Subject: Six-axis hydraulic simulation table for our test cells

Hello,

We build climatic test cells for vehicle suppliers. Our customers want to shake seats, exhausts and battery packs with recorded road data inside the chamber, so we need a six-axis hydraulic simulation table whose top is also the chamber's floor. We expect to sell ten a year.

It must carry 600 kg of specimen. Taken one at a time, we need 120 mm of heave each way, 90 mm each way horizontally, 6 degrees of roll and pitch, and 4.5 degrees of yaw. Heave should reach 1.3 m/s and 4 g with the full payload, and recordings run up to 150 Hz. The clamping face must take 54 kN. Our fixtures use M16 holes on a 200 mm grid, over at least 1.6 x 1.8 m.

The moving floor must be at least 2.6 m square and stay inside a 3.5 m square opening during each of those moves. At rest its top may be 1.35 m above the foundation at most. Our crane lifts 10 t, and we want to set the machine down in one lift. Water and grit will get past the floor.

Our pump unit gives 400 L/min at 210 bar, and you must cover any peaks above that. Its pressure line and two tank lines end in DN50 flanges to ISO 6162-2, its drain line in DN25. Some sites may go to 280 bar later, so parts that hold pressure must stand that. If the supply fails, the table must come to rest safely without anybody locking it. Control power is 24 V; the controller is ours.

We can pay about 400,000 euros a machine, without pump unit and controller. We know you as a plate, welding and machining shop. You told us that you have no form cutter for coned oil ports, and that your mill can't hold steel blocks over about 300 mm wide.

Regards,
Test cell projects

## Design

**What the road data asks of the table**

The hard cases are 4 g with 600 kg on board, 1.3 m/s in heave, and 150 Hz. The first two set force and oil flow. The third asks for little moving mass and no play between piston and table.

I estimate 1,050 kg for table and deck, 40 kg for each strut with its joints, and 40 kg for each piston with its socket.

**Where the cylinders go**

| Layout | At the brief's limits | Result |
|---|---|---|
| Cylinders that swing between floor and table | Six bodies of about 280 kg swing, 1.7 t in all, and every hose flexes | rejected |
| Upright cylinders, with cranks for the horizontal moves | Each crank adds a pivot and its flexibility to the load path at 150 Hz | rejected |
| Cylinders fixed at a slant, each pushing a strut of constant length | Only piston and strut move, about 80 kg a leg | chosen |

Two cylinders lie along each side of a triangular base. The slant trades speed for force. A 90 mm rod in a 106.5 mm bore leaves 2,546 mm², so 210 bar gives 53.4 kN. I allow a third of the pressure for the valve and let the piston run at 1 m/s.

| Slant | Heave at 120 mm down | Heave speed at 120 mm up |
|---|---|---|
| 25° | 2.6 g | 1.9 m/s |
| 35° | 4.4 g | 1.5 m/s |
| 45° | 6.0 g | 1.3 m/s, nothing in hand |

I take 35°. With 930 mm struts, strut and cylinder are in line at mid-stroke. The moves asked for use 28 to 175 mm of the 200 mm stroke.

**A rod that carries side load**

A strut leans up to 10° when all pistons stand together at an end of their stroke, which puts 53.4 x tan 10° = 9.4 kN across the rod. Rubbing bushes would add friction to every small movement, so the rod floats on oil in bronze sleeves with six pockets each.

The radial gap is 0.045 mm, and I estimate that bending takes 0.027 of it. A 70 mm rod with the same 50 mm hollow has 0.30 of the stiffness. It would bend 0.09 mm and touch.

The piston runs past its port and cushions over the last 25 mm. If the supply fails, the table sinks onto these ends and rests there.

**Ball joints without play**

Each strut has a 90 mm ball at both ends, in a split bronze bed. At 280 bar, 71 kN puts 13 MPa on the seat's 5,330 mm² in a push, and 39 MPa on the cap's 1,830 mm² in a pull. A shim of peelable leaves under the cap takes out play and later wear. The ball swings 27°, where the strokes ask 24° at most.

**A light table that is also a floor**

Steel for the 2,000 x 2,300 x 25 mm top would add 590 kg and bring heave down to 3.2 g, so the table is aluminium. At ten a year and this price I weld it from cut plate; a casting would need its own pattern.

Under the top hangs a drum 360 mm deep with six ribs. With 54 kN in the middle, each of three joints carries 18 kN. In the 160 mm strip between the belly plate's holes that gives 18,000 x 618 / 378 / (160 x 10) = 18 MPa.

Seven outriggers carry an H-beam rim, and 8 mm panels close the floor to 2,960 mm square. Six outriggers have no rib behind them, so a 20 mm gusset inside the drum takes their load past the 12 mm wall.

**A base that holds still**

With all pistons fully out the struts stand at 43°, and at stall they lift the base with 6 x 54 x sin 43° = 221 kN. Two walls a side, 505 mm apart, hold 60 mm cylinder seats. Twelve M30 studs tie the floor plates to the foundation, about 18 kN each. The red floor brackets only locate.

Four lifting eyes of 30 mm plate stand on the top flange, over the outer wall, where upright slings pass the deck's edge with 279 mm to spare. The forward pair carries 85% of the weight, so I work each eye out for half of 8.5 t, 42 kN. That puts 56 MPa under a 25 mm shackle pin and 19 MPa in two 160 mm welds of 7 mm throat. The 15 mm lip under the flange is bent hardest, with 16,200 x 45 / (250 x 15² / 6) = 78 MPa.

Water that gets into the base would stand 105 mm deep in the end bays, up to the bulkheads' manholes, and 22 mm in the pockets behind the windows. Half-round drains, 24 mm wide in the outer wall's foot, let it out at floor level.

**Oil for the peaks**

Six pistons at 1 m/s take 917 L/min; the pump gives 400. A full heave lasts about 0.2 s, so the shortfall is under 2 L. Two 32 L bottles cover it, and a third steadies the return.

The bottles stand on a rack beside the machine. Two welded rails bring oil to the legs, at 3.4 m/s in 44 mm pipe. Pilot and bearing oil branches off ahead of the shut-off valve, so the bearings can be fed before the cylinders and for 5 s after a stop.

Threaded ports are ISO 1179-1 on flat faces, because a coned port needs the missing form cutter.

**Materials and processes at ten machines a year**

| Pieces | Material | Process, and what it asks |
|---|---|---|
| Base plates and walls | S355 | laser or flame cut, welded; seats bored afterwards |
| Cylinder body, rod, heads | 42CrMo4 | turned; bore honed, rod ground and chromed |
| Bearing sleeves | phosphor bronze | turned; bore ground after pressing, which closes it unevenly |
| Ball studs, sockets | 42CrMo4 | turned; balls hardened and ground |
| Ball seats and caps | phosphor bronze | turned, bed and fit in one chucking |
| Valve manifolds | aluminium 7075-T6 | milled; at 310 mm wide, steel can't be held |
| Table top, joint plates, rim | 6061-T6 | cut or sawn, welded; table and joint faces machined last |
| Drum, ribs, outriggers | 5052-H32 | laser cut, drum rolled |
| Joint blocks | 7075-T6 | milled |
| Rail pipes and blocks | S355 | sawn; blocks drilled, then welded |
| Service manifold | C45 | drilled in a jig and ground |

Servo valves, sensors, bottles, shut-off valve, bellows, seals and hoses are bought.

**Cables, assembly and service**

A box beside each cylinder gathers its sensor and valve leads into one trunk cable. Leads from the table hang slack into the base.

The base is welded, machined and painted, then stood on 300 mm trestles so that cylinders slide in from outside. Struts follow, then the table. The complete machine is set down and anchored, and the rack, hoses and junction boxes come last. A rail unscrews whole for flushing. A tail tube slips back and comes off sideways, which frees the position sensor.

**Check against the brief**

| Target | Verdict |
|---|---|
| Ten a year | met: no piece needs a casting or moulding tool |
| 600 kg, 4 g | to be tested; 4.4 g at 120 mm down, on estimated masses |
| Travels | met, each move alone; 90 mm sideways takes a piston to 175 mm, where its cushion begins |
| 1.3 m/s | met: 1.5 m/s at 120 mm up |
| Peaks above 400 L/min | to be tested on road data, missed in a steady sine; the bottles cover a single heave, but a steady sine at 1.3 m/s averages about 435 L/min besides the bearings' oil, and runs them down. With 2 x 50 for pilot stages and bearings it takes 535: can your pump unit grow, or may the controller cut such a sine short? |
| 150 Hz | to be tested; oil and mass resonate near 40 Hz, and the controller must work through that; the table's and deck's own resonances must still be worked out |
| 54 kN on the face | to be tested; 18 MPa with the load in the middle, but loads off the middle and weld fatigue are open |
| M16 grid | met: 1.8 x 2.0 m |
| Floor and opening | met: 2.96 m square, sweeping 3.18 m in yaw |
| Height at rest | met: 1,207 mm over the blanking bolts |
| One lift under 10 t | met: I estimate 8.5 t, rack included, which leaves more than 1 t for the lifting gear. To clear the deck, the slings must hang upright from a spreader frame, 3.7 m across at its widest, with the hook over the table's middle |
| Pump connections, 24 V | met: one pressure and two tank ports, DN50 to ISO 6162-2, a DN25 hose fitting for the drain, and 24 V valves. The position sensors also take 5 V at 3.5 kHz, the load cell 10 V and the accelerometers 4 mA: can your controller give these? |
| 280 bar | to be tested; 56 MPa in the body at the front port groove, more beside the drilled galleries. Fatigue there, and at the crossing bores of the aluminium valve manifolds, has to be calculated first |
| Safe rest | to be tested; with a valve hard over I expect 420 bar in the cushion, and bodies are proved only at that. At 280 bar the piston pushes a third harder, so the peak must be worked out anew, and bodies and heads proved above it |
| Water and grit | to be tested; bellows and boots cover the joints, and five drains a side empty the base's end bays and the pockets behind its windows at floor level, but each bellows breathes through eight open 22 mm holes, which may need filters |
| Chamber's climate | open: which temperatures will the table see? Seals, grease and the top's expansion depend on them |
| 400,000 euros | not costed, and must be before release; six like legs, a plate-built table and sawn pipe rails serve it |
| Port cutter | met: the threaded oil ports seal on flat faces |
| Mill | to be tested; the steel cylinder bodies are 296 mm wide, close to the limit, and the seats in the welded base and the faces of the welded table need larger or portable machines |

Four weak spots stay open. If one pair of pistons runs 118 mm ahead of the rest, the corner buffer meets the base, so the controller must stop the table with 25 mm left. If the supply fails it can't, so I must work out the buffer's blow. In two extreme poses the table brushes a bellows, which needs more room unless your controller bars them. The panel screws may see 2.5 kN against an estimated grip of 3, too little in hand, so they must sit closer. Combined moves can lean a strut up to 24°, and beyond about 16°, or 12° at 280 bar, full force can use up the bearing's film: can your controller cap the force there?

design.py (build123d, millimetres) builds the pieces and their assembly, and ends with product, the parts list, where each made piece names the folder of its shop programs. Its other words: bodies: what moves as one, the first standing still; joins: how the copies of a body hold; joints: a tree, each at 0 in the pose drawn; stops: copies that meet at the end of a range; loops: pins that close a linkage; cables: drawn only; order: each copy with the way it comes from, and how far; show: about six seconds of the product at work; stands: false if it is held, hung or bolted down; mounted: what a wall, door or bench holds; slings: cloth or cord fast to two bodies; carries: the load of its use; yearly: how many are made in a year; spec: the ratings, loads, sizes and flows of such a product; drives: what moves each axis; tools: tool points with their payload. Part 1 of 4:

FILE: design.py
"""Six-axis hydraulic simulation table.

Six servo cylinders lie fixed in a welded, three-sided base. Each pushes a strut with a ball joint at both ends, and the
struts carry an aluminium table, set in a deck with an H-beam rim. 
It runs in a guarded test cell, on a foundation; the pump unit with its cooler and the controller's cabinet stand elsewhere."""

import math
from collections import namedtuple
from functools import cache

from build123d import *


def sin(degrees):
    return math.sin(math.radians(degrees))


def cos(degrees):
    return math.cos(math.radians(degrees))


def tan(degrees):
    return math.tan(math.radians(degrees))


def polar(radius, angles):
    return [(radius * cos(a), radius * sin(a)) for a in angles]


def corners(x, y):
    return [(i * x, j * y) for i in (-1, 1) for j in (-1, 1)]


def both(*values):
    return [k * v for v in values for k in (-1, 1)]


# ---------------------------------------------------------------- standard sizes
PITCH = {3: 0.5, 4: 0.7, 5: 0.8, 6: 1, 8: 1.25, 10: 1.5, 12: 1.75, 16: 2, 20: 2.5, 24: 3}
CLEARANCE = {3: 3.4, 5: 5.5, 8: 9, 10: 11, 12: 13.5, 16: 17.5, 20: 22}
COUNTERBORE = {5: 10, 8: 15, 10: 18, 12: 20, 16: 26, 20: 33}
CAP_HEAD = {3: (5.5, 2.5), 4: (7, 3), 5: (8.5, 4), 8: (13, 6), 10: (16, 8), 12: (18, 10), 16: (24, 14), 20: (30, 17)}  # ISO 4762: head, key
NUT = {8: (13, 5.3), 12: (18, 7.5), 16: (24, 10), 20: (30, 12.5)}  # ISO 4017: across flats, head height
SUNK_HEAD = 17.9  # ISO 10642 M8
WASHER = (21, 37, 3)  # ISO 7089 M20
DOWEL_D, DOWEL_L = 25, 60  # ISO 2338
EDGE_BREAK, CORNER_BREAK = 0.5, 2  # the chamfer on cut edges that a hand meets, and the radius on a plate's free corners
Port = namedtuple("Port", "d pitch seat seat_l stub flats bore ferrule reach hose")
# Threaded oil ports are ISO 1179-1, sealed on a flat spot face; the cone of ISO 11926-1 takes a form cutter
MAIN = Port(33.25, 2.309, 42, 1, 19, 41, 22, 46, 95, 40)  # G1, with a DN25 hose
PILOT = Port(16.66, 1.337, 24, 1, 13, 22, 8, 22, 55, 17)  # G3/8, with a DN10 hose
Flange = namedtuple("Flange", "d screws length width t bore ferrule reach hose")
TRUNK = Flange(50, corners(48.4, 22.25), 133, 114, 37, 44, 76, 190, 68)  # ISO 6162-2 DN51, four M20, with a DN50 hose
ELBOW = {MAIN: (80, 150, 32), PILOT: (35, 60, 12)}  # rise, run, tube

# ---------------------------------------------------------------- legs
SIDES = (0, 120, 240)
LEGS = [(side, hand) for side in SIDES for hand in (-1, 1)]
LEG_ANGLE, LEG_RADIUS = 35, 1120
SEAT_X, SEAT_Z = 1287, 404  # where a cylinder's axis meets the outer face of its seat
STROKE = 200  # 176 working, the middle 150 of it at full speed
LOWER_BALL = 346  # from the seat along the cylinder
STRUT = 930  # ball to ball
UPPER_BALL_X = 160
STRUT_RUN = SEAT_X - LOWER_BALL * cos(LEG_ANGLE) - UPPER_BALL_X
STRUT_TILT = LEG_ANGLE - math.degrees(math.acos(STRUT_RUN / STRUT))
UPPER_BALL_Z = SEAT_Z + LOWER_BALL * sin(LEG_ANGLE) + STRUT * sin(LEG_ANGLE - STRUT_TILT)

# ---------------------------------------------------------------- base
FLOOR_T, WALL_T, LIP_T, FLANGE_T, SEAT_T = 30, 20, 15, 45, 60
WALL_TOP = 600
OUTER_R, INNER_R = 1450, 925  # outer faces of the two walls
FLOOR_R, FLOOR_INNER_R, FLOOR_GUSSET = 1455, 860, 700
FLANGE_R, LIP_R, FLANGE_INNER_R = 1475, 1525, 803
# Lifting eyes for 6.5 t shackles stand over the outer wall, outside the deck's edge; their welds have a throat of 7
EYE, EYE_X, EYE_CORNER, EYE_HOLE, EYE_PIN_Z = (160, 110, 30), 1200, 60, 30, 60
OPENING_X, OPENING_R, OPENING_CORNER = 1345, 1385, 130
FOOT_X = 1145  # half the length of a side at the floor
SEAT_UP = (WALL_TOP - SEAT_Z - SEAT_T * sin(LEG_ANGLE)) / cos(LEG_ANGLE)
SEAT_DOWN = (FOOT_X - SEAT_X) / sin(LEG_ANGLE)
KNEE_Z = SEAT_Z + SEAT_DOWN * cos(LEG_ANGLE)
SEAT_BORE = 210  # H7
SEAT_SPOT_D, SEAT_SPOT = 304, 2  # both faces are spot faced round the bore after welding
SEAT_IN, SEAT_H = -260, 438  # a seat fits the mill, and a wing carries it on to the next side
WINDOW_XS, WINDOW_Z, WINDOW_W, WINDOW_H, WINDOW_CORNER = (-990, 0, 990), 120, 145, 135, 15
WEEP_XS, WEEP_R = (*WINDOW_XS, *both(700)), 12  # half-round drains at floor level, for the window pockets and the end bays
LINER_W, LINER_DEPTH, LINER_H, LINER_T, LINER_BEND = 180, 130, 170, 10, 15
BULKHEAD_X, BULKHEAD_H, MANHOLE = 600, 450, 240
JACK_X, RECESS_W, RECESS_TOP = 385, 165, 100
LUG_GAP, LUG_IN, LUG_OUT, LUG_NOSE, LUG_LIFT = 80, 1400, 1550, 55, 5
JACK_R, JACK_PAD, JACK_PAD_Z, JACK_LENGTH = 1510, 70, 20, 175
BRACKET_X, BRACKET_W, BRACKET_FOOT, BRACKET_H, BRACKET_T = 880, 105, 115, 40, 8
BRACKET_SCREWS, ANCHOR_OUT = [(x, 18) for x in both(32)], 62
ANCHOR_PLATE, ANCHOR_STUD = (100, 100, 2), 38  # as far as they stand above the grout
HOLD_DOWNS = [(x, -r) for x in both(780) for r in (990, 1365)]  # M30 studs take the cylinders' reaction; the red brackets only locate
HOLD_DOWN_D, HOLD_DOWN_PITCH, HOLD_DOWN_HOLE, HOLD_DOWN_L, COLLAR_NUT_H = 30, 3.5, 33, 82, 45
BOX_X, BOX_Z, BOX_W, BOX_H, BOX_DEPTH, BOX_LID, BOX_WALL, BOX_CORNER = 1105, 497, 130, 140, 65, 15, 4, 12
BOX_SCREWS, LID_SCREWS, BOX_INLET, INLET_D = [(x, -48) for x in both(45)], corners(55, 60), (27, -48), 14
GLAND_XS, GLAND_Z, TRUNK_X = (-36, -12, 12), 48, 37
WALL_GLAND_D, WALL_GLAND_H, LEAD_SPREAD = 20, 26, 3
BOARD_W, BOARD_H, BOARD_T, BOARD_Y, BOARD_Z, BOARD_SCREWS = 100, 76, 1.6, 8, 12, corners(44, 32)
BOARD_PLUGS = {**{name: (x, -16) for name, x in zip(("valve", "stroke", "pressure", "acceleration"), (*GLAND_XS, BOX_INLET[0]))}, "load": (19, 0), "trunk": (0, 27)}

# ---------------------------------------------------------------- cylinder; z runs from the seat toward the table, x outward
# 2546 mm2 give 53 kN at 210 bar. With the strut leaning 10 degrees at full stroke the rod bends 0.027 in its bearing, whose film is 0.045.
BORE, ROD, PISTON_L = 106.5, 90, 100
ROD_PLAY, PISTON_PLAY, PILOT_PLAY, TUBE_PLAY = 0.09, 0.2, 0.06, 3
BODY_D, BODY_FLATS, BODY_REAR, BODY_FRONT = 296, 240, -205, 175
FACE_X = BODY_FLATS / 2
HEAD_D, HEAD_L, HEAD_PILOT, HEAD_PILOT_L = 205, 80, 132, 40
PISTON_REAR = BODY_REAR + HEAD_PILOT_L
# The piston runs past its port into the blind end of the steel bore, and cushions on its whole area through its own gap.
# From 1 m/s, loaded, that peaks at 225 bar, and with the valve hard over at 420, the proof pressure.
CUSHION_L, RELIEF_D, RELIEF_L = 25, 120, 18  # the ports open into a groove ahead of each cushion
SLEEVE_D, SLEEVE_L, SLEEVE_PRESS = 114, 80, 0.07
SLEEVE_END = SLEEVE_L - HEAD_PILOT_L
POCKETS, POCKET_FROM, POCKET_L, POCKET_DEPTH, POCKET_CUTTER = 6, -28, 56, 1.5, 60
FEED_Z, FEED_W, FEED_ROOT = 12, 12, 108
RESTRICTOR_L, ORIFICE, RESTRICTOR_BORE, RESTRICTOR_SLOT = 7, 0.45, 2.5, 1  # the pockets stand at about half the supply
RESTRICTOR_HEAD, RESTRICTOR_HEAD_H = 8, 2
DRAIN_D, DRAIN_L, LAND_D = ROD + 12, 10, ROD + 1
Groove = namedtuple("Groove", "z width d")
ROD_SEAL, WIPER = Groove(56, 4.2, ROD + 10), Groove(69, 5, ROD + 8)
RING_ROOM, BACK_UP_T = 4, 1.4  # a head's O-ring has a back-up ring behind it, on the side away from the oil
HEAD_RING = Groove(-34, RING_ROOM + BACK_UP_T, HEAD_PILOT - 4.8)
PISTON_SEAL = Groove(PISTON_REAR + 48, 4.2, BORE - 11)  # it stays between the two port grooves
RESTRICTOR_NECK = Groove(-2, 2, 4.6)
BALANCING = [Groove(PISTON_REAR + z, 2, BORE - 3) for z in (30, 39, 59, 68)]
ROD_REAR, ROD_HOLLOW_L, SLEEVE_THREAD, CORE_RECESS_D, CORE_RECESS_L = -485, 580, 52, 60, 3
SEAT_ANGLES = [a + k for a in (45, 135, 225, 315) for k in (-8, 8)]
SEAT_SCREWS = polar(127, SEAT_ANGLES)
HEAD_SCREWS = polar(83, range(0, 360, 60))
COVER_SCREWS = polar(92, (30, 150, 210, 330))
GALLERY_Y, GALLERY_D, CROSS_Y, CROSS_Z, CROSS_D, PILOT_WAY_D, BEARING_WAY_D = 81, 16, 75, -157, 12, 14, 15  # bearing feed and drain
WORK_D, WORK_OFFSET, WORK_GALLERY_X = 16, 25.4, 80
REAR_PORT = Groove(PISTON_REAR + CUSHION_L, RELIEF_L, RELIEF_D)
FRONT_PORT = Groove(BODY_FRONT - HEAD_PILOT_L - CUSHION_L - RELIEF_L, RELIEF_L, RELIEF_D)
PORT_A_Z, PORT_B_Z, FRONT_PORT_Z = REAR_PORT.z + RELIEF_L / 2, -43, FRONT_PORT.z + RELIEF_L / 2
BORE_FROM, BORE_TO, SEAL_LEAD_IN = PISTON_REAR + 1, BODY_FRONT - HEAD_PILOT_L - 1, (3, BORE + 2.5)
RING_SEAT = 1.5  # depth of the recess for a 2 mm O-ring
NOSE_D, NOSE_WALL, NOSE_END = 296, 4, 285
GASKET_T, GASKET_GAP = 5, 3.5  # foam under the nose tube, so that the nose ring always seats on the head
VENT_D, VENT_R, VENT_ZS, VENT_ANGLES = 22, 117, (130, 190), range(240, 301, 20)  # the bellows breathes through ring and tube
NOSE_RING_D, NOSE_RING_W, NOSE_NECK, NOSE_NECK_END, NOSE_FLOOR, NOSE_HOLE = 298, 20, 280, 335, 12, 156
CUFF_FROM = NOSE_END + NOSE_RING_W + 4  # the band clamp closes on a land behind the cuff
HEAD_FACE = BODY_FRONT + HEAD_L
# The tail tube is turned to fit head and cap, and holds the LVDT on the rod's axis. It laps the head by less than the floor leaves it:
# with the piston run out and the tie rods undone, it slips back and comes away sideways.
TAIL_D, TAIL_BORE, TAIL_SEAT, TAIL_LAP, TAIL_END, TAIL_CAP_T, TAIL_PILOT, TIE_ROD_L = 220, 196, 198, 30, -492, 14, 4, 250
TAIL_FROM = BODY_REAR - HEAD_L
TAIL_VENTS, TAIL_VENT_D = [(0, y) for y in both(80)], 10
PROBE_D, PROBE_L, PROBE_COLLAR, PROBE_PLAY, CORE_D, CORE_L = 14, 250, 24, 2, 24, 260

# ---------------------------------------------------------------- valve manifold, in the cylinder's coordinates
MANIFOLD_X, MANIFOLD_Y, MANIFOLD_FRONT = 330, 155, -15
MANIFOLD_SCREWS = [(k * y, z) for k in (-1, 1) for y, z in ((54, -30), (60, -185))]
# The valve face is ISO 10372-06-05-0-92: P and T along x, with the pilot ports X and Y beyond them, A and B along y, four M10 on 85.7 x 73.
VALVE_X, VALVE_SCREWS, VALVE_PILOT_X, VALVE_PILOT_D, VALVE_H = 250, corners(42.85, 36.5), 45.4, 6, 70
VALVE_PIN, VALVE_PIN_HOLE = (-19.1, 25.4), (8, 6)  # the standard's locating pin; the manifold has its hole for either hand
SUPPLY_Z, ACCUMULATOR_Y, FLUSHING_Z = -75, 110, -130
CLIP_HOLES = [(y, z) for y in both(135) for z in (-40, -180)]
SENSOR_Z, SENSOR_SIZE, TAP_D = -110, (62, 85, 24), 8
SENSOR_SCREWS = [(y, SENSOR_Z + z) for y, z in corners(35, 22)]
ACCUMULATOR_D, ACCUMULATOR_STEM, ACCUMULATOR_L, ACCUMULATOR_EDGE, GAS_VALVE = 104, 85, 220, 25, (24, 20)

# ---------------------------------------------------------------- ball joints and struts; z runs from the ball's centre along the strut
BALL_D, BALL_PLAY, BALL_FLAT, NECK_D = 90, 0.05, 30, 44
STUD_D, STUD_PITCH, STUD_FROM, STUD_TO = 42, 3, 60, 142
STUD_TIP, STUD_END, STUD_FLATS, FLATS_FROM, FLATS_L, FLATS_R = 36, 150, 36, 42, 16, 2  # the tip stops on the floor of the strut end and sets the length
SOCKET_D, SOCKET_L, SOCKET_BORE, SOCKET_DEPTH, SPIGOT_D, SPIGOT_L = 150, 80, 104, 50, 36, 8
SOCKET_SCREWS, SOCKET_SINK = polar(31, range(0, 360, 60)), 13  # 360 kN of clamp, where 70 kN at 14 degrees ask 200
TOMMY_Z, TOMMY_HOLE = -64, (10, 15)  # a hook spanner holds the socket while its screws are tightened
CAP_H, CAP_PILOT, CAP_MOUTH, CAP_FLARE, SEAT_HOLE = 28, 6, 76, 3, 34
CAP_SCREWS = polar(63, range(0, 360, 60))
# The shim lies under the cap and is drawn whole. Three leaves peeled off take up the ball's play, a fourth preloads it, and more follow its wear.
SHIM_T = 1
GREASE_R, GREASE_WAY = 48.5, 3.5  # in the cap's face, on the side that the strut leans away from; it feeds the gap between cap and seat
BED_FROM, BED_TO = -SOCKET_DEPTH, -CAP_PILOT - 0.5
ROD_FRONT = LOWER_BALL - SOCKET_L
PAD_L, PAD_W, PAD_T, PAD_SCREWS = 240, 130, 35, corners(97, 40)  # flange of an upper socket
PAD_DOWELS, PAD_DOWEL_D, PAD_DOWEL_L, PAD_DOWEL_IN = [(x, 0) for x in both(97)], 12, 50, 14
DOWEL_SLOT_L = 14  # in the joint block, a flange's inner dowel has a reamed hole and its outer one a slot, as wide as the dowel
STRUT_D, STRUT_WALL, STRUT_FROM, TUBE_FROM, END_PILOT, END_VENT = 120, 8, 100, 135, 25, 10
ROOT_GAP, ROOT_LAND, WELD_BEVEL = 3, 1, 4  # a V of 60 degrees over the pilot, welded right through and ultrasonically tested
JACKNUT_D, JACKNUT_H, JACKBOLTS = 84, 28, polar(32, range(0, 360, 45))
SKIN, BAND_W, BAND_T = 3, 12, 0.8
CUFF, COLLAR = (CUFF_FROM - LOWER_BALL, NOSE_NECK_END - LOWER_BALL), (188, 210)
FOLDS, FOLDS_FROM, FOLD_PITCH, FOLD_ROOT, FOLD_CREST, FOLD_WALL = 12, 20, 13, 120, 150, 6  # 737 of cloth in the folds, which span 156 to 356
BOOT_CUFF, BOOT_COLLAR = (-54, -40), (146, 168)
BOOT_SEAT = Groove(BOOT_CUFF[0], 24, SOCKET_D - 2 * SKIN)  # the boot's cuff lies in this groove, and its band closes on the land behind it
BOOT_FOLDS, BOOT_FROM, BOOT_PITCH, BOOT_ROOT, BOOT_CREST = 3, 52, 20, 76, 92

# ---------------------------------------------------------------- table and deck
DECK_Z, DECK = 1197, 1480  # parked height; half the width
TABLE_X, TABLE_Y, TABLE_T, LEDGE = 1000, 1150, 25, 30
UNDER_Z = DECK_Z - TABLE_T
PANEL_T, PANEL_GAP = 8, 2
GRID, INSERT_D, INSERT_L = 200, 22, 22  # an M16 key-locking insert takes M22 x 1.5
INSERTS = [(GRID * (i + 0.5), GRID * j) for i in range(5) for j in range(-5, 6)]
BLANKED = [(-900, -800), (-700, -400), (-500, -400), (-100, 0), (100, -1000), (-500, 400), (-900, 800)]
RIM_W, RIM_H, RIM_FLANGE, RIM_WEB = 170, 197, 16, 8
RIM_INNER = 40  # the flanges reach so far inside the web
RIM_R, RIM_Z = DECK - RIM_W / 2, DECK_Z - PANEL_T - RIM_H / 2
RIM_SCREW_R, RIM_SCREW_PITCH, LEDGE_SCREW_PITCH = 1440, 225, 130  # the panels drive the rim sideways and in yaw, by the grip of their screws
RIM_SCREW_XS = [RIM_SCREW_PITCH * i for i in range(-6, 7)]
LEDGE_SCREWS_SIDE = [(TABLE_X + LEDGE / 2, LEDGE_SCREW_PITCH * (i + 0.5)) for i in range(-9, 9)]
LEDGE_SCREWS_END = [(LEDGE_SCREW_PITCH * (i + 0.5), TABLE_Y + LEDGE / 2) for i in range(-8, 8)]
STIFFENER_XS, STIFFENER_W = both(1005, 1055), 40
FOOT_PAD_XS, FOOT_PAD, FOOT_PAD_SLOT = both(280, 1200), (160, 80, 16), (110, 7)
DRUM_R, DRUM_T, DRUM_H, BELLY_T = 990, 12, 360, 10
DRUM_Z = UNDER_Z - DRUM_H
CHEEK_R, CHEEK_W, CHEEK_T = 995, 400, 45  # the plates that carry the joint blocks
DRUM_GAP = math.degrees(math.asin(CHEEK_W / 2 / (DRUM_R - DRUM_T)))
HUB_D, HUB_WALL, RIB_T, TRUSS_BAR, TRUSS_CORNER = 220, 10, 12, 50, 20
BELLY_HOLES, BELLY_HOLE_D = polar(580, range(0, 360, 60)), 420
WEB_R = RIM_R - RIM_WEB / 2
OUTRIGGER_TIP = UNDER_Z - (RIM_Z - RIM_H / 2 + RIM_FLANGE) - 5
OUTRIGGERS = {"side": (0, 90, 180), "front": (225, 315), "rear": (65, 115)}  # clear of the struts at every end of stroke
FRONT_T, FRONT_BAR = 20, 70  # the long front outriggers, which carry the deck's corners
# Inside the drum a gusset backs each outrigger that has no rib behind it, and leads its load into belly plate and table.
GUSSET_T, GUSSET_HEAD_R, GUSSET_TOE_R, GUSSET_TOE_H = 20, 945, 830, 15
GUSSET_ANGLES = [angle for angles in OUTRIGGERS.values() for angle in angles if (angle + 30) % 360 not in SIDES]
BLOCK_L, BLOCK_BAR = 250, 170
BLOCK_H = UNDER_Z - UPPER_BALL_Z
BLOCK_FOOT = BLOCK_H - BLOCK_BAR
BLOCK_FACE = (UPPER_BALL_X - (SOCKET_L + PAD_T) * cos(LEG_ANGLE), (SOCKET_L + PAD_T) * sin(LEG_ANGLE))
BLOCK_SCREWS, BLOCK_DOWELS = [(k * x, y) for k in (-1, 1) for x, y in ((85, 140), (34, 75))], [(x, 145) for x in both(42)]
# Each joint block has an upright accelerometer and, on its pickup block, one that lies along the side: together they see all six axes.
PICKUP_OUT, MOUNT_OUT, MOUNT, MOUNT_SCREWS, MOUNT_DROP = 80, 220, (40, 60, 55), both(18), 38
BUFFER_D, BUFFER_L, BUFFER_DROP, BUFFER_PLATE = 125, 65, 85, (170, 150, 30)
BUFFER_NOSE_D, BUFFER_NOSE_L = 100, 20
BUFFERS = [(-1305, -1370, 0), (165, -RIM_R, 90)]  # x, y, turn
CELL_D, CELL_L, BUFFER_STUD = 100, 70, 220

# ---------------------------------------------------------------- oil rails and service manifold
RAIL_SIDES, RAIL_R, RAIL_Z, RAIL_HALF = SIDES[1:], 1650, 270, 1450
RAIL_BLOCK, PIPE_SOCKET, PIPE_GAP = (140, 140, 350), 20, 1.5  # a pipe stands off the floor of its socket, so that the weld can shrink
FEED_FACE, FEED_BACK = 95, 50  # from the pipes to the face and the back of a feed block
LINES = {"pilot": (145, PILOT), "pressure": (60, MAIN), "return": (-60, MAIN), "drain": (-145, PILOT)}  # height on the rail, port
FEEDS = {MAIN: TRUNK, PILOT: MAIN}  # three legs take 460 L/min, 5 m/s in a DN50 fitting, and 50 L/min of pilot oil
PIPES = {MAIN: (60, 8), PILOT: (25, 3)}
PIPE_PLAY = 0.5
RAIL_BRACKET_X, RAIL_BRACKET, RAIL_BRACKET_GAP = 760, (260, 350), 10
RAIL_LUG, RAIL_SCREWS = (110, 220), [(OUTER_R + 65, RAIL_Z + z) for z in both(75)]  # a rail comes off whole, to be pickled and flushed
STATION_R, STATION_Z, STATION = 3427, 475, (820, 200, 220)
STATION_MAIN_Z, STATION_PILOT_Z, RETURN_X, FILTER_X = 25, -70, 230, -260
FILTER_NOSE_D, FILTER_NOSE_L, FILTER_CAVITY_L = 14, 75, 55
SHUT_OFF_X, SHUT_OFF, SHUT_OFF_WAYS, SHUT_OFF_OUTLETS, SHUT_OFF_SCREWS, DUMP_D = -10, (360, 150, 130), 110, 62, corners(150, 50), 32
BOTTLE_XS, BOTTLE_D, BOTTLE_L, BOTTLE_CLAMP_Z = (-320, 0, 320), 229, 1370, 1715
BOTTLE_THREAD, BOTTLE_STUB, BOTTLE_FLANGE_H = (59.6, 2.309), 24, 65  # G2
RACK, RACK_WALL, RACK_X, RACK_Y, RACK_FOOT, RACK_BAR, MAST_TOP = 60, 4, 340, 165, 640, 820, 1820
SOLE, SOLE_Y, SOLE_ANCHORS = (920, 100, 10), 260, [(x, 0) for x in both(410)]
SOLE_TOP = ANCHOR_PLATE[2] + SOLE[2]
POST_Z = SOLE_TOP + RACK
BEARER_T, STATION_SCREW_Y, BRACE_Z, BRACE_ANGLE, TIE_Z = 12, 70, 1240, 50, 200
PILOT_BLOCK, PILOT_BLOCK_Y, PILOT_BLOCK_Z, PILOT_BLOCK_SCREWS, PILOT_OUTLETS = (90, 120, 140), 75, 930, both(45), both(28)
RACK_SPAN = 2 * RACK_X - RACK
STOP_Z, STOP_SCREWS = 1300, both(25)

# ---------------------------------------------------------------- holes
Drilling = namedtuple("Drilling", "at along d depth through thread pitch length sink fit", defaults=(False, 0, 0, 0, None, False))
UP, DOWN, INWARD, OUTWARD = (0, 0, 1), (0, 0, -1), (-1, 0, 0), (1, 0, 0)
DRILL_POINT, JIG_POINT = tan(20) / 2, tan(31) / 2  # of 140 and 118 degree drills, in diameters


def plain(at, along, d, depth, through=False, sink=None, fit=False):
    """A drilled hole; sink: the diameter and depth of its counterbore, or the diameter of its countersink; fit: it is reamed."""
    return Drilling(at, along, d, depth, through, sink=sink, fit=fit)


def tapped(at, along, thread, length, pitch=None, depth=None, through=False):
    """A hole with so much thread, drilled three pitches deeper unless a depth is given."""
    pitch = pitch or PITCH[thread]
    depth = length if through else depth or math.ceil(length + 3 * pitch)
    return Drilling(at, along, round((thread - pitch) * 20) / 20, depth, through, thread, pitch, length)


def port(at, along, size, passage=None, depth=None):
    """An oil port with its spot face, and the passage that goes on from it."""
    mouth = [plain(at, along, size.seat, size.seat_l), tapped(at, along, size.d, size.stub + 3, size.pitch, None if passage else depth)]
    return [*mouth, plain(at, along, passage, depth)] if passage else mouth


def flange_port(face, depth):
    """A flange port at the origin of the plane face, whose x runs along the flange."""
    along = tuple(-face.z_dir)
    return [plain(tuple(face.origin), along, TRUNK.d, depth), *(tapped(tuple(face.from_local_coords(spot)), along, 20, 38) for spot in TRUNK.screws)]


def in_rack(x, z, screw, k=1):
    """A hole for a screw in one wall of a rack tube, and one for its head and key in the wall opposite."""
    return [plain((x, side * RACK / 2, z), (0, -side, 0), d, RACK_WALL, True) for side, d in ((k, CLEARANCE[screw]), (-k, COUNTERBORE[screw]))]


def straight(points, top, d, thickness, **more):
    return [plain((x, y, top), DOWN, d, thickness, True, **more) for x, y in points]


FLOOR_HOLES = [*(tapped((k * BRACKET_X + x, -FLOOR_R, z + ANCHOR_PLATE[2]), (0, 1, 0), 8, 20) for k in (-1, 1) for x, z in BRACKET_SCREWS),
               *straight(HOLD_DOWNS, FLOOR_T, HOLD_DOWN_HOLE, FLOOR_T)]
WALL_HOLES = [*(tapped((k * BOX_X + x, BOX_Z + y, WALL_T), DOWN, 5, 11) for k in (-1, 1) for x, y in BOX_SCREWS),
              *(tapped((x + BOX_INLET[0], BOX_Z + BOX_INLET[1], WALL_T), DOWN, WALL_GLAND_D, WALL_T, 1.5, through=True) for x in both(BOX_X))]
SEAT_HOLES = straight(SEAT_SCREWS, SEAT_T, CLEARANCE[20], SEAT_T)
SEAT_TOOLING = straight(polar(175, SEAT_ANGLES), SEAT_T, 6.6, SEAT_T)
JACK_HOLES = [tapped((0, 0, FLOOR_T), DOWN, 24, FLOOR_T, through=True)]
BRACKET_HOLES = [plain((0, ANCHOR_OUT, BRACKET_T), DOWN, CLEARANCE[20], BRACKET_T, True),
                 *(plain((x, BRACKET_T, z), (0, -1, 0), CLEARANCE[8], BRACKET_T, True, SUNK_HEAD) for x, z in BRACKET_SCREWS)]
RADIAL = math.degrees(math.atan2(WORK_OFFSET, WORK_GALLERY_X))
BODY_HOLES = [
    *(tapped((x, y, SEAT_SPOT), DOWN, 20, 48) for x, y in SEAT_SCREWS),
    *(tapped((x, y, z), way, 16, 23, depth=27) for x, y in HEAD_SCREWS for z, way in ((BODY_FRONT, DOWN), (BODY_REAR, UP))),
    *(plain((0, y, z), way, GALLERY_D, (BODY_FRONT - BODY_REAR) / 2 + 1) for y in both(GALLERY_Y) for z, way in ((BODY_FRONT, DOWN), (BODY_REAR, UP))),
    tapped((WORK_GALLERY_X, WORK_OFFSET, BODY_FRONT), DOWN, 20, 16, 1.5, BODY_FRONT - PORT_B_Z + 12),
    *(tapped((FACE_X, y, z), INWARD, 12, 24) for y, z in MANIFOLD_SCREWS),
    *(plain((FACE_X, y, CROSS_Z), INWARD, CROSS_D, FACE_X + 4) for y in both(CROSS_Y)),
    plain((FACE_X, -WORK_OFFSET, PORT_A_Z), INWARD, WORK_D, FACE_X - 46),
    plain((FACE_X, WORK_OFFSET, PORT_B_Z), INWARD, WORK_D, FACE_X - WORK_GALLERY_X + 8),
    tapped((SEAT_BORE / 2 * cos(RADIAL), SEAT_BORE / 2 * sin(RADIAL), FRONT_PORT_Z), (-cos(RADIAL), -sin(RADIAL), 0), 16, 13, 1.5, 50),
]
HEAD_HOLES = [
    *straight(HEAD_SCREWS, HEAD_L, CLEARANCE[16], HEAD_L, sink=(COUNTERBORE[16], 20)),
    *(tapped((x, y, HEAD_L), DOWN, 8, 20) for x, y in COVER_SCREWS),
    *(hole for k, z in ((1, FEED_Z), (-1, SLEEVE_END + DRAIN_L / 2)) for hole in (
        plain((0, k * GALLERY_Y, 0), UP, 6, z + 2, sink=(22, RING_SEAT)),
        tapped((0, k * HEAD_D / 2, z), (0, -k, 0), 8, 11, 1, (HEAD_D - DRAIN_D) / 2 + 2 if k < 0 else (HEAD_D - SLEEVE_D) / 2 + 2))),
]
SLEEVE_HOLES = [tapped((FEED_ROOT / 2 * x, FEED_ROOT / 2 * y, FEED_Z), (-x, -y, 0), 6, (FEED_ROOT - ROD) / 2, through=True) for x, y in polar(1, range(0, 360, 360 // POCKETS))]
NOSE_HOLES = [plain((x, y, HEAD_FACE), UP, d, NOSE_FLOOR, True) for spots, d in ((COVER_SCREWS, CLEARANCE[8]), (polar(VENT_R, range(0, 360, 45)), VENT_D)) for x, y in spots]
NOSE_TUBE_HOLES = [plain((NOSE_D / 2 * x, NOSE_D / 2 * y, z), (-x, -y, 0), VENT_D, NOSE_WALL + 1, True) for x, y in polar(1, VENT_ANGLES) for z in VENT_ZS]
TAIL_HOLES = [hole for spots, d in ((COVER_SCREWS, CLEARANCE[8]), (TAIL_VENTS, TAIL_VENT_D)) for hole in straight(spots, TAIL_CAP_T, d, TAIL_CAP_T + TAIL_PILOT)]
MANIFOLD_HOLES = [
    *(plain((MANIFOLD_X, y, z), INWARD, CLEARANCE[12], MANIFOLD_X - FACE_X, True, (COUNTERBORE[12], 50)) for y, z in MANIFOLD_SCREWS),
    *(tapped((VALVE_X + x, y, BODY_REAR), UP, 10, 18) for x, y in VALVE_SCREWS),
    *(plain((VALVE_X + k * VALVE_PIN[0], -k * VALVE_PIN[1], BODY_REAR), UP, *VALVE_PIN_HOLE) for k in (-1, 1)),
    *(tapped((MANIFOLD_X, y, z), INWARD, 5, 13) for y, z in SENSOR_SCREWS + CLIP_HOLES),
    *(hole for k, z in ((-1, PORT_A_Z), (1, PORT_B_Z)) for hole in (  # valve to cylinder, with a tap for the sensor
        plain((VALVE_X, k * WORK_OFFSET, BODY_REAR), UP, WORK_D, max(z, SENSOR_Z) - BODY_REAR + 4),
        plain((FACE_X, k * WORK_OFFSET, z), OUTWARD, WORK_D, VALVE_X - FACE_X + 4, sink=(22, RING_SEAT)),
        plain((MANIFOLD_X, k * WORK_OFFSET, SENSOR_Z), INWARD, TAP_D, MANIFOLD_X - VALVE_X, sink=(12, RING_SEAT)))),
    *(hole for k in (1, -1) for x, pilot in [(VALVE_X - k * WORK_OFFSET, VALVE_X - k * VALVE_PILOT_X)] for hole in (  # pressure and pilot on one side, return and drain on the other
        *port((x, k * MANIFOLD_Y, SUPPLY_Z), (0, -k, 0), MAIN, MAIN.bore, MANIFOLD_Y + 2),
        plain((x, 0, BODY_REAR), UP, WORK_D, SUPPLY_Z - BODY_REAR),
        *port((VALVE_X, k * ACCUMULATOR_Y, BODY_REAR), UP, MAIN, 18, SUPPLY_Z - BODY_REAR + 4),
        *port((MANIFOLD_X, k * ACCUMULATOR_Y, FLUSHING_Z), INWARD, MAIN, 18, MANIFOLD_X - VALVE_X),
        *port((MANIFOLD_X, k * ACCUMULATOR_Y, SUPPLY_Z), INWARD, PILOT, depth=MANIFOLD_X - VALVE_X + WORK_OFFSET),
        *port((pilot, k * MANIFOLD_Y, CROSS_Z), (0, -k, 0), PILOT, PILOT_WAY_D, MANIFOLD_Y + 5),
        plain((pilot, 0, BODY_REAR), UP, VALVE_PILOT_D, CROSS_Z - BODY_REAR),
        plain((FACE_X, k * CROSS_Y, CROSS_Z), OUTWARD, BEARING_WAY_D, pilot - FACE_X + 2, sink=(19, RING_SEAT)))),
]
SOCKET_SCREW_HOLES = straight(SOCKET_SCREWS, -SOCKET_DEPTH, CLEARANCE[12], SOCKET_L - SOCKET_DEPTH, sink=(COUNTERBORE[12], SOCKET_SINK))
SOCKET_HOLES = [*SOCKET_SCREW_HOLES, *(tapped((x, y, -SHIM_T), DOWN, 10, 22) for x, y in CAP_SCREWS)]
TOMMY_HOLES = [plain((0, SOCKET_D / 2, TOMMY_Z), (0, -1, 0), *TOMMY_HOLE)]
GREASE_HOLES = [tapped((0, GREASE_R, CAP_H), DOWN, 6, 8), plain((0, GREASE_R, CAP_H), DOWN, GREASE_WAY, CAP_H + CAP_PILOT, True)]
CAP_HOLES = straight(CAP_SCREWS, CAP_H, CLEARANCE[10], CAP_H, sink=(COUNTERBORE[10], 11))
PAD_HOLES = [*straight(PAD_SCREWS, PAD_T, CLEARANCE[16], PAD_T), *straight(PAD_DOWELS, PAD_T, PAD_DOWEL_D, PAD_T, fit=True),
             *(tapped((x, y, PAD_T), DOWN, 12, PAD_T, through=True) for x, y in SOCKET_SCREWS)]


def on_block(k, u, v):
    """The mouth and the way of a hole in a sloping face of the joint block, u outward and v upward from its middle."""
    return (k * (BLOCK_FACE[0] + v * sin(LEG_ANGLE)), BLOCK_FACE[1] + v * cos(LEG_ANGLE), LEG_RADIUS - CHEEK_R + u), (-k * cos(LEG_ANGLE), sin(LEG_ANGLE), 0)


DOWEL_HOLES, DOWEL_SLOTS = ([plain(*on_block(k, u, v), PAD_DOWEL_D, PAD_DOWEL_IN + 0.5, fit=True) for k in (-1, 1)] for u, v in PAD_DOWELS)
PICKUP_HOLE = tapped((0, BLOCK_FOOT, PICKUP_OUT), (0, 1, 0), 6, 12)
BLOCK_HOLES = [
    *(tapped((x, y, 0), UP, 20, 40) for x, y in BLOCK_SCREWS),
    *(plain((x, y, 0), UP, DOWEL_D, DOWEL_L / 2 + 0.5, fit=True) for x, y in BLOCK_DOWELS),
    *(tapped(*on_block(k, u, v), 16, 32) for k in (-1, 1) for u, v in PAD_SCREWS),
    *DOWEL_HOLES,
    *(tapped((0, BLOCK_FOOT, MOUNT_OUT + z), (0, 1, 0), 8, 18) for z in MOUNT_SCREWS),
    PICKUP_HOLE,
]
MOUNT_HOLES = [*straight([(0, y) for y in MOUNT_SCREWS], MOUNT[2], CLEARANCE[8], MOUNT[2]), tapped((-MOUNT[0] / 2, 0, MOUNT_DROP), OUTWARD, 6, 12)]
CHEEK_HOLES = [*straight(BLOCK_SCREWS, CHEEK_T, CLEARANCE[20], CHEEK_T), *(plain((x, y, CHEEK_T), DOWN, DOWEL_D, DOWEL_L / 2, fit=True) for x, y in BLOCK_DOWELS)]
TABLE_HOLES = [*(tapped((x, y, TABLE_T), DOWN, INSERT_D, TABLE_T, 1.5, through=True) for x, y in INSERTS),
               *(tapped((x, y, TABLE_T - PANEL_T), DOWN, 8, TABLE_T - PANEL_T, through=True)
                 for x, y in LEDGE_SCREWS_SIDE + [(x, k * y) for x, y in LEDGE_SCREWS_END if x > 0 for k in (-1, 1)])]
RIM_HOLES = [tapped((x, RIM_R - RIM_SCREW_R, RIM_H / 2), DOWN, 8, RIM_FLANGE, through=True) for x in RIM_SCREW_XS]
SIDE_PANEL_SCREWS = LEDGE_SCREWS_SIDE + [(RIM_SCREW_R, y) for y in RIM_SCREW_XS] + [(x, y) for x in RIM_SCREW_XS if x > TABLE_X for y in both(RIM_SCREW_R)]
END_PANEL_SCREWS = LEDGE_SCREWS_END + [(x, RIM_SCREW_R) for x in RIM_SCREW_XS if abs(x) < TABLE_X]
SIDE_PANEL_HOLES, END_PANEL_HOLES = (straight(screws, PANEL_T, CLEARANCE[8], PANEL_T, sink=SUNK_HEAD) for screws in (SIDE_PANEL_SCREWS, END_PANEL_SCREWS))
BUFFER_HOLES = straight([(0, -BUFFER_DROP)], BUFFER_PLATE[2], CLEARANCE[20], BUFFER_PLATE[2])
PIPE_SOCKETS = [plain((-RAIL_BLOCK[0] / 2, 0, z), OUTWARD, PIPES[size][0] + PIPE_PLAY, PIPE_SOCKET) for z, size in LINES.values()]
RAIL_WAYS = [hole for z, size in LINES.values() for hole in (
    plain((-RAIL_BLOCK[0] / 2, 0, z), OUTWARD, PIPES[size][0] - 2 * PIPES[size][1], RAIL_BLOCK[0] / 2 + 10),
    *port((RAIL_BLOCK[0] / 2, 0, z), INWARD, size, depth=RAIL_BLOCK[0] / 2))]
RAIL_BLOCK_HOLES = RAIL_WAYS + [hole for z, size in LINES.values() for hole in port((0, -RAIL_BLOCK[1] / 2, z), (0, 1, 0), size, depth=RAIL_BLOCK[1] / 2)]
FEED_BLOCK_HOLES = RAIL_WAYS + [hole for z, size in LINES.values() for hole in (
    flange_port(Plane((0, -FEED_FACE, z), OUTWARD, (0, -1, 0)), FEED_FACE + 10) if size is MAIN else port((0, -FEED_FACE, z), (0, 1, 0), MAIN, MAIN.bore, FEED_FACE))]
RAIL_BRACKET_HOLES = straight(RAIL_SCREWS, BRACKET_T, CLEARANCE[12], BRACKET_T)
RAIL_LUG_HOLES = [tapped((x, y, 0), UP, 12, WALL_T, through=True) for x, y in RAIL_SCREWS]
# The store gallery runs from the pump's flange under the first two bottles, and has only two ways out: through the shut-off valve, and
# through the filter to the pilot valve. The return gallery runs under the third bottle, and the drain gallery below it
STATION_END, STATION_FACE, STATION_TOP = (size / 2 for size in STATION)
CROSS_SHORT = 10  # a cross hole stops so far short of its gallery's axis, and its point does the rest
STORE_X, DUMP_X = SHUT_OFF_X - SHUT_OFF_WAYS, SHUT_OFF_X + SHUT_OFF_WAYS
on_end = lambda k, z: Plane((k * STATION_END, 0, z), (0, 1, 0), (k, 0, 0))
on_face = lambda k, x, z: Plane((x, k * STATION_FACE, z), UP, (0, k, 0))
PUMP_FACE, RETURN_FACES = on_end(-1, STATION_MAIN_Z), [on_face(1, RETURN_X, STATION_MAIN_Z), on_end(1, STATION_MAIN_Z)]
TANK_FACES = [on_face(-1, x, STATION_MAIN_Z) for x in (DUMP_X, RETURN_X)]
BOTTLE_FACES = [Plane((x, 0, STATION_TOP), (0, 1, 0), UP) for x in BOTTLE_XS]
# The block is ground all over, so its threaded ports need no spot faces.
*DRAIN_FACES, PILOT_FACE, FILTER_FACE = (face.offset(MAIN.seat_l) for face in (
    on_face(1, RETURN_X, STATION_PILOT_Z), on_end(1, STATION_PILOT_Z), on_face(-1, RETURN_X, STATION_PILOT_Z),  # two rails, tank
    on_end(-1, STATION_PILOT_Z), Plane((FILTER_X, 0, -STATION_TOP), OUTWARD, DOWN)))
STATION_HOLES = [
    *flange_port(PUMP_FACE, STATION_END + TRUNK.d / 2 + 2),
    *flange_port(RETURN_FACES[1], STATION_END - DUMP_X + TRUNK.d / 2 + 2),
    *(hole for face in (RETURN_FACES[0], *TANK_FACES) for hole in flange_port(face, STATION_FACE - CROSS_SHORT)),
    *(hole for face in BOTTLE_FACES for hole in flange_port(face, STATION_TOP - STATION_MAIN_Z - CROSS_SHORT)),
    *(plain((x, STATION_FACE, STATION_MAIN_Z), (0, -1, 0), d, STATION_FACE - CROSS_SHORT) for x, d in ((STORE_X, TRUNK.d), (DUMP_X, DUMP_D))),
    *(tapped((SHUT_OFF_X + x, STATION_FACE, STATION_MAIN_Z + z), (0, -1, 0), 20, 38) for x, z in SHUT_OFF_SCREWS),
    *(hole for face, depth in zip((*DRAIN_FACES, PILOT_FACE), (STATION_FACE - 2, STATION_END - RETURN_X + 15, STATION_FACE - 2, STATION_END + FILTER_X))
      for hole in port(tuple(face.origin), tuple(-face.z_dir), MAIN, MAIN.bore, depth)[1:]),
    *port(tuple(FILTER_FACE.origin), UP, MAIN, 24, FILTER_CAVITY_L)[1:],  # filtered oil leaves round the filter's nose
    plain((FILTER_X, 0, -STATION_TOP), UP, FILTER_NOSE_D, STATION_TOP + STATION_MAIN_Z - 15),  # the nose takes oil from the store gallery
    *(tapped((x, y, -STATION_TOP), UP, 12, 22) for x, y in corners(RACK_X, STATION_SCREW_Y)),
]
SOLE_HOLES = straight(SOLE_ANCHORS, SOLE[2], CLEARANCE[20], SOLE[2])
BEARER_HOLES = straight([(0, y) for y in both(STATION_SCREW_Y)], BEARER_T, CLEARANCE[12], BEARER_T)
RACK_BAR_HOLES = [hole for x in BOTTLE_XS for hole in in_rack(x, 0, 8)]
RACK_POST_HOLES = [hole for z in STOP_SCREWS for hole in in_rack(0, STOP_Z - POST_Z + z, 5, -1)]
RACK_MAST_HOLES = [hole for z in PILOT_BLOCK_SCREWS for hole in in_rack(0, PILOT_BLOCK_Z - POST_Z + z, 8)]
PILOT_BLOCK_FACES = [*(Plane((0, PILOT_BLOCK_Y, k * PILOT_BLOCK[2] / 2), OUTWARD, (0, 0, k)) for k in (1, -1)),  # accumulator, valve
                     *(Plane((PILOT_BLOCK[0] / 2, PILOT_BLOCK_Y, z), UP, OUTWARD) for z in PILOT_OUTLETS[::-1])]  # two rails
PILOT_PASSAGES = [(MAIN.bore, 30), (MAIN.bore, 112), (16, 40), (16, 40)]  # diameter, depth
PILOT_BLOCK_HOLES = [
    *(hole for face, passage in zip(PILOT_BLOCK_FACES, PILOT_PASSAGES) for at, along in [(tuple(face.origin), tuple(-face.z_dir))] for hole in (
        plain(at, along, MAIN.seat, MAIN.seat_l), tapped(at, along, MAIN.d, MAIN.stub + 2, MAIN.pitch, 26), plain(at, along, *passage))),
    *(tapped((0, 0, z), (0, 1, 0), 8, 15) for z in PILOT_BLOCK_SCREWS),
]


# ---------------------------------------------------------------- half sections of turned pieces
# Points (radius, z) along the outside and along the inside, both with z rising; a third number is the radius of an arc to that point.
def stepped(*steps, edge=1, inside=False):
    """A line through (diameter, from, to) steps, with a lead-in at both ends; a fourth number is the diameter that a step tapers to."""
    points = [p for d, start, end, *taper in steps for p in ((d / 2, start), ((*taper, d)[0] / 2, end))]
    (r0, z0), (r1, z1), lead = points[0], points[-1], edge if inside else -edge
    return [(r0 + lead, z0), (r0, z0 + edge), *points[1:-1], (r1, z1 - edge), (r1 + lead, z1)] if edge else points


def on_ball(radius, ball):
    """How far from its centre a ball of this diameter has this radius."""
    return math.sqrt((ball / 2) ** 2 - radius**2)


Section = namedtuple("Section", "outside inside")
PISTON_FRONT, ROD_D, RACE_D = PISTON_REAR + PISTON_L, ROD - ROD_PLAY, BALL_D + BALL_PLAY
BODY_SECTION = Section(
    stepped((BODY_D, BODY_REAR, SEAT_SPOT), (SEAT_BORE - PILOT_PLAY, SEAT_SPOT, SEAT_T), (SEAT_BORE - 2, SEAT_T, BODY_FRONT)),
    stepped((HEAD_PILOT, BODY_REAR, BORE_FROM), (BORE, BORE_FROM, BORE_TO - SEAL_LEAD_IN[0]), (BORE, BORE_TO - SEAL_LEAD_IN[0], BORE_TO, SEAL_LEAD_IN[1]),
            (HEAD_PILOT, BORE_TO, BODY_FRONT), inside=True))
PORT_LEAD_IN = [(BORE / 2, FRONT_PORT.z - SEAL_LEAD_IN[0]), (SEAL_LEAD_IN[1] / 2, FRONT_PORT.z)]  # the piston seal passes the front groove on its way in
ROD_SECTION = Section(
    stepped((ROD_D, ROD_REAR, PISTON_REAR), (BORE - PISTON_PLAY, PISTON_REAR, PISTON_FRONT), (ROD_D, PISTON_FRONT, ROD_FRONT), edge=2),
    stepped((CORE_RECESS_D, ROD_REAR, ROD_REAR + CORE_RECESS_L), (0, ROD_REAR + CORE_RECESS_L, ROD_FRONT - SPIGOT_L - 1), (SPIGOT_D, ROD_FRONT - SPIGOT_L - 1, ROD_FRONT), edge=0))
ROD_HOLLOW = tapped((0, 0, ROD_REAR), UP, SLEEVE_THREAD, 26, 2, ROD_HOLLOW_L)
ROD_HOLES = [tapped((x, y, ROD_FRONT), DOWN, 12, 27) for x, y in SOCKET_SCREWS]
HEAD_SECTION = Section(
    stepped((HEAD_PILOT - PILOT_PLAY, -HEAD_PILOT_L, 0), (HEAD_D, 0, HEAD_L)),
    stepped((SLEEVE_D, -HEAD_PILOT_L, SLEEVE_END), (DRAIN_D, SLEEVE_END, SLEEVE_END + DRAIN_L), (LAND_D, SLEEVE_END + DRAIN_L, HEAD_L), inside=True))
SLEEVE_SECTION = Section(
    stepped((SLEEVE_D + SLEEVE_PRESS, -HEAD_PILOT_L, SLEEVE_END)),
    stepped((ROD, -HEAD_PILOT_L, SLEEVE_END), edge=0.5, inside=True))
FEED = Groove(FEED_Z - FEED_W / 2, FEED_W, FEED_ROOT)
RESTRICTOR_SECTION = Section(
    stepped((6, -RESTRICTOR_L, 0), (RESTRICTOR_HEAD, 0, RESTRICTOR_HEAD_H), edge=0.6)[:-2] + [(RESTRICTOR_HEAD / 2, RESTRICTOR_HEAD_H)],
    stepped((ORIFICE, -RESTRICTOR_L, -RESTRICTOR_L + 2), (RESTRICTOR_BORE, -RESTRICTOR_L + 2, RESTRICTOR_HEAD_H), edge=0))
NOSE_RING_SECTION = Section(
    stepped((NOSE_D - 2 * NOSE_WALL - TUBE_PLAY, HEAD_FACE, NOSE_END), (NOSE_RING_D, NOSE_END, NOSE_END + NOSE_RING_W),
            (NOSE_NECK + 2 * SKIN, NOSE_END + NOSE_RING_W, CUFF_FROM), (NOSE_NECK, CUFF_FROM, NOSE_NECK_END)),
    stepped((NOSE_HOLE, HEAD_FACE, HEAD_FACE + NOSE_FLOOR), (NOSE_NECK - 20, HEAD_FACE + NOSE_FLOOR, NOSE_NECK_END), inside=True))
TAIL_SECTION = Section(
    stepped((TAIL_D, TAIL_END, TAIL_FROM + TAIL_LAP)),
    stepped((TAIL_SEAT, TAIL_END, TAIL_END + TAIL_PILOT + 2), (TAIL_BORE, TAIL_END + TAIL_PILOT + 2, TAIL_FROM), (HEAD_D + PILOT_PLAY, TAIL_FROM, TAIL_FROM + TAIL_LAP), inside=True))
TAIL_CAP_SECTION = Section(
    [*stepped((TAIL_SEAT - PILOT_PLAY, -TAIL_PILOT, 0), (TAIL_D, 0, TAIL_CAP_T))[:-2], (TAIL_D / 2, TAIL_CAP_T - 6), (TAIL_D / 2 - 6, TAIL_CAP_T)],
    stepped((PROBE_COLLAR + PILOT_PLAY, -TAIL_PILOT, 0), (16.5, 0, TAIL_CAP_T), edge=0))

SOCKET_SECTION = Section(
    stepped((SPIGOT_D - PILOT_PLAY, -SOCKET_L - SPIGOT_L, -SOCKET_L), (SOCKET_D, -SOCKET_L, -SHIM_T)),
    [(0, -SOCKET_L - SPIGOT_L), *stepped((0, -SOCKET_L, -SOCKET_DEPTH), (SOCKET_BORE, -SOCKET_DEPTH, -SHIM_T), edge=0.5, inside=True)[2:]])
BALL_SEAT_SECTION = Section(
    stepped((SOCKET_BORE - PILOT_PLAY, BED_FROM, BED_TO)),
    [(SEAT_HOLE / 2, BED_FROM), (SEAT_HOLE / 2, -on_ball(SEAT_HOLE / 2, RACE_D)), (on_ball(BED_TO, RACE_D), BED_TO, RACE_D / 2)])
BALL_CAP_SECTION = Section(
    stepped((SOCKET_BORE - PILOT_PLAY, -CAP_PILOT, 0), (SOCKET_D, 0, CAP_H)),
    [(RACE_D / 2, -CAP_PILOT), (RACE_D / 2, 0), (CAP_MOUTH / 2, on_ball(CAP_MOUTH / 2, RACE_D), RACE_D / 2), (CAP_MOUTH / 2, CAP_H - CAP_FLARE), (CAP_MOUTH / 2 + CAP_FLARE, CAP_H)])
BALL_STUD_SECTION = Section(
    [(BALL_FLAT / 2, -on_ball(BALL_FLAT / 2, BALL_D)), (BALL_D / 2, 0, BALL_D / 2), (NECK_D / 2, on_ball(NECK_D / 2, BALL_D), BALL_D / 2),
     (NECK_D / 2, STUD_FROM - 8), (STUD_D / 2, STUD_FROM - 7), (STUD_D / 2, STUD_TO - 2), (STUD_TIP / 2, STUD_TO + 1), (STUD_TIP / 2, STUD_END - 1), (STUD_TIP / 2 - 1, STUD_END)],
    stepped((0, -on_ball(BALL_FLAT / 2, BALL_D), STUD_END), edge=0))
STRUT_BORE = STRUT_D - 2 * STRUT_WALL
ROOT_R, END_THREAD = STRUT_BORE / 2 + ROOT_LAND, STUD_TO + 2
STRUT_END_SECTION = Section(
    [(STRUT_D / 2 - 8, STRUT_FROM), (STRUT_D / 2, STRUT_FROM + 8), (STRUT_D / 2, TUBE_FROM - ROOT_GAP - WELD_BEVEL), (ROOT_R, TUBE_FROM - ROOT_GAP), (ROOT_R, TUBE_FROM),
     *stepped((STRUT_BORE - 0.6, TUBE_FROM - 1, TUBE_FROM + END_PILOT))[1:]],
    stepped((STUD_D, STRUT_FROM, END_THREAD), (STUD_D - STUD_PITCH, END_THREAD, STUD_END), (END_VENT, STUD_END, TUBE_FROM + END_PILOT), edge=0))
STRUT_TUBE_SECTION = Section(
    [(ROOT_R, TUBE_FROM), (STRUT_D / 2, TUBE_FROM + WELD_BEVEL), (STRUT_D / 2, STRUT - TUBE_FROM - WELD_BEVEL), (ROOT_R, STRUT - TUBE_FROM)],
    stepped((STRUT_BORE, TUBE_FROM, STRUT - TUBE_FROM), edge=0))


# ================================================================ sketches and features that the pieces share
ON_FLOOR = (Align.CENTER, Align.CENTER, Align.MIN)
HANGING = (Align.CENTER, Align.CENTER, Align.MAX)


def outline(points, plane=Plane.XY):
    """A closed sketch through points; a third number is the radius of an arc to that point."""
    with BuildSketch(plane) as sketch:
        with BuildLine():
            for a, b in zip(points, points[1:] + points[:1]):
                if len(b) > 2:
                    RadiusArc(a[:2], b[:2], -b[2])
                elif math.dist(a[:2], b) > 1e-6:
                    Line(a[:2], b)
        make_face()
    return sketch.sketch


def rectangle(x0, x1, y0, y1):
    return outline([(x0, y0), (x1, y0), (x1, y1), (x0, y1)])


def symmetric(points):
    return points + [(-x, y) for x, y in reversed(points)]


def half_section(section):
    """The sketch that a turned piece is revolved from."""
    inside = section.inside[::-1]
    back = [inside[0][:2]] + [(*b[:2], -a[2]) if len(a) > 2 else b[:2] for a, b in zip(inside, inside[1:])]
    return outline(section.outside + back, Plane.XZ)


def solid_section(points):
    """The half section of a round part that is solid to its axis."""
    return outline([(0, points[0][1]), *points, (0, points[-1][1])], Plane.XZ)


def ring_section(inner, outer, start, end):
    return outline([(inner / 2, start), (outer / 2, start), (outer / 2, end), (inner / 2, end)], Plane.XZ)


def groove(grooves, open_to):
    """Turns grooves into the piece being built, from the diameter open_to."""
    for g in grooves:
        revolve(ring_section(*sorted((g.d, open_to)), g.z, g.z + g.width), Axis.Z, mode=Mode.SUBTRACT)


def drill(holes, point=0):
    """Cuts holes into the piece being built; oil passages end in the drill's point. Threads are plain, at their major diameter."""
    kinds = {}
    for h in holes:
        kinds.setdefault(h._replace(at=None, along=None), []).append(Plane(h.at, z_dir=-Vector(h.along)))
    for h, mouths in kinds.items():
        wide, deep = h.sink if isinstance(h.sink, tuple) else (h.thread, h.length + h.through)
        mouth = [(wide / 2, 0), (wide / 2, -deep), (h.d / 2, -deep)] if wide else [(h.sink / 2, 0), (h.d / 2, (h.d - h.sink) / 2)] if h.sink else [(h.d / 2, 0)]
        bottom, tip = max(h.depth, deep), point * h.d * (not h.through and (h.d <= 25 or point == JIG_POINT))
        wall = mouth + [(h.d / 2, -bottom)] if bottom > deep or not wide else mouth[:2]
        room = revolve(outline([(0, 0), *wall, (0, -bottom - tip)], Plane.XZ), Axis.Z, mode=Mode.PRIVATE)
        with Locations(*mouths):
            add(room, mode=Mode.SUBTRACT)


def level_edges(piece, *heights):
    """The edges of a plate that lie at these heights."""
    return [edge for z in heights for edge in piece.edges().filter_by(Plane.XY).filter_by_position(Axis.Z, z - 0.01, z + 0.01)]


def hexagon(flats, z=0):
    with BuildSketch(Plane.XY.offset(z)) as sketch:
        RegularPolygon(flats / 2, 6, major_radius=False)
    return sketch.sketch


def square_tube(plane=Plane.XY):
    with BuildSketch(plane) as sketch:
        RectangleRounded(RACK, RACK, 2 * RACK_WALL)
        RectangleRounded(RACK - 2 * RACK_WALL, RACK - 2 * RACK_WALL, RACK_WALL, mode=Mode.SUBTRACT)
    return sketch.sketch


def on_seat(v, z=0):
    """(x, height) in a side of the base of a point v up a cylinder's seat and z along its axis."""
    return SEAT_X + v * sin(LEG_ANGLE) - z * cos(LEG_ANGLE), SEAT_Z + v * cos(LEG_ANGLE) + z * sin(LEG_ANGLE)


def mitred(x):
    """The point at x on the line where two sides of the base meet."""
    return x, -x * tan(30)


def off_mitre(edges):
    """The edges but for those where two sides of the base are welded together."""
    return [edge for edge in edges if abs(edge.center().Y - mitred(abs(edge.center().X))[1]) > 0.01]


# ================================================================ base
def top_sketch(reach):
    with BuildSketch() as sketch:
        add(outline(symmetric([(reach, -reach), mitred(reach), mitred(FLANGE_INNER_R / tan(30))])))
        fillet(sketch.vertices().group_by(Axis.Y)[0], CORNER_BREAK)
        with Locations((0, -(OPENING_R + INNER_R) / 2)):
            RectangleRounded(2 * OPENING_X, OPENING_R - INNER_R, OPENING_CORNER, mode=Mode.SUBTRACT)
    return sketch.sketch


@cache
def make_top_flange():
    with BuildPart() as flange:
        extrude(top_sketch(FLANGE_R), FLANGE_T)
        chamfer(off_mitre(level_edges(flange, FLANGE_T)), EDGE_BREAK)
    return flange.part


@cache
def make_lifting_eye():
    width, height, thickness = EYE
    with BuildPart() as eye:
        with BuildSketch() as face:
            Rectangle(width, height, align=(Align.CENTER, Align.MIN))
            fillet(face.vertices().group_by(Axis.Y)[-1], EYE_CORNER)
        extrude(amount=thickness)
        chamfer([edge for edge in level_edges(eye, 0, thickness) if edge.center().Y > 1], EDGE_BREAK)  # the foot is welded
        drill(straight([(0, EYE_PIN_Z)], thickness, EYE_HOLE, thickness))
    return eye.part
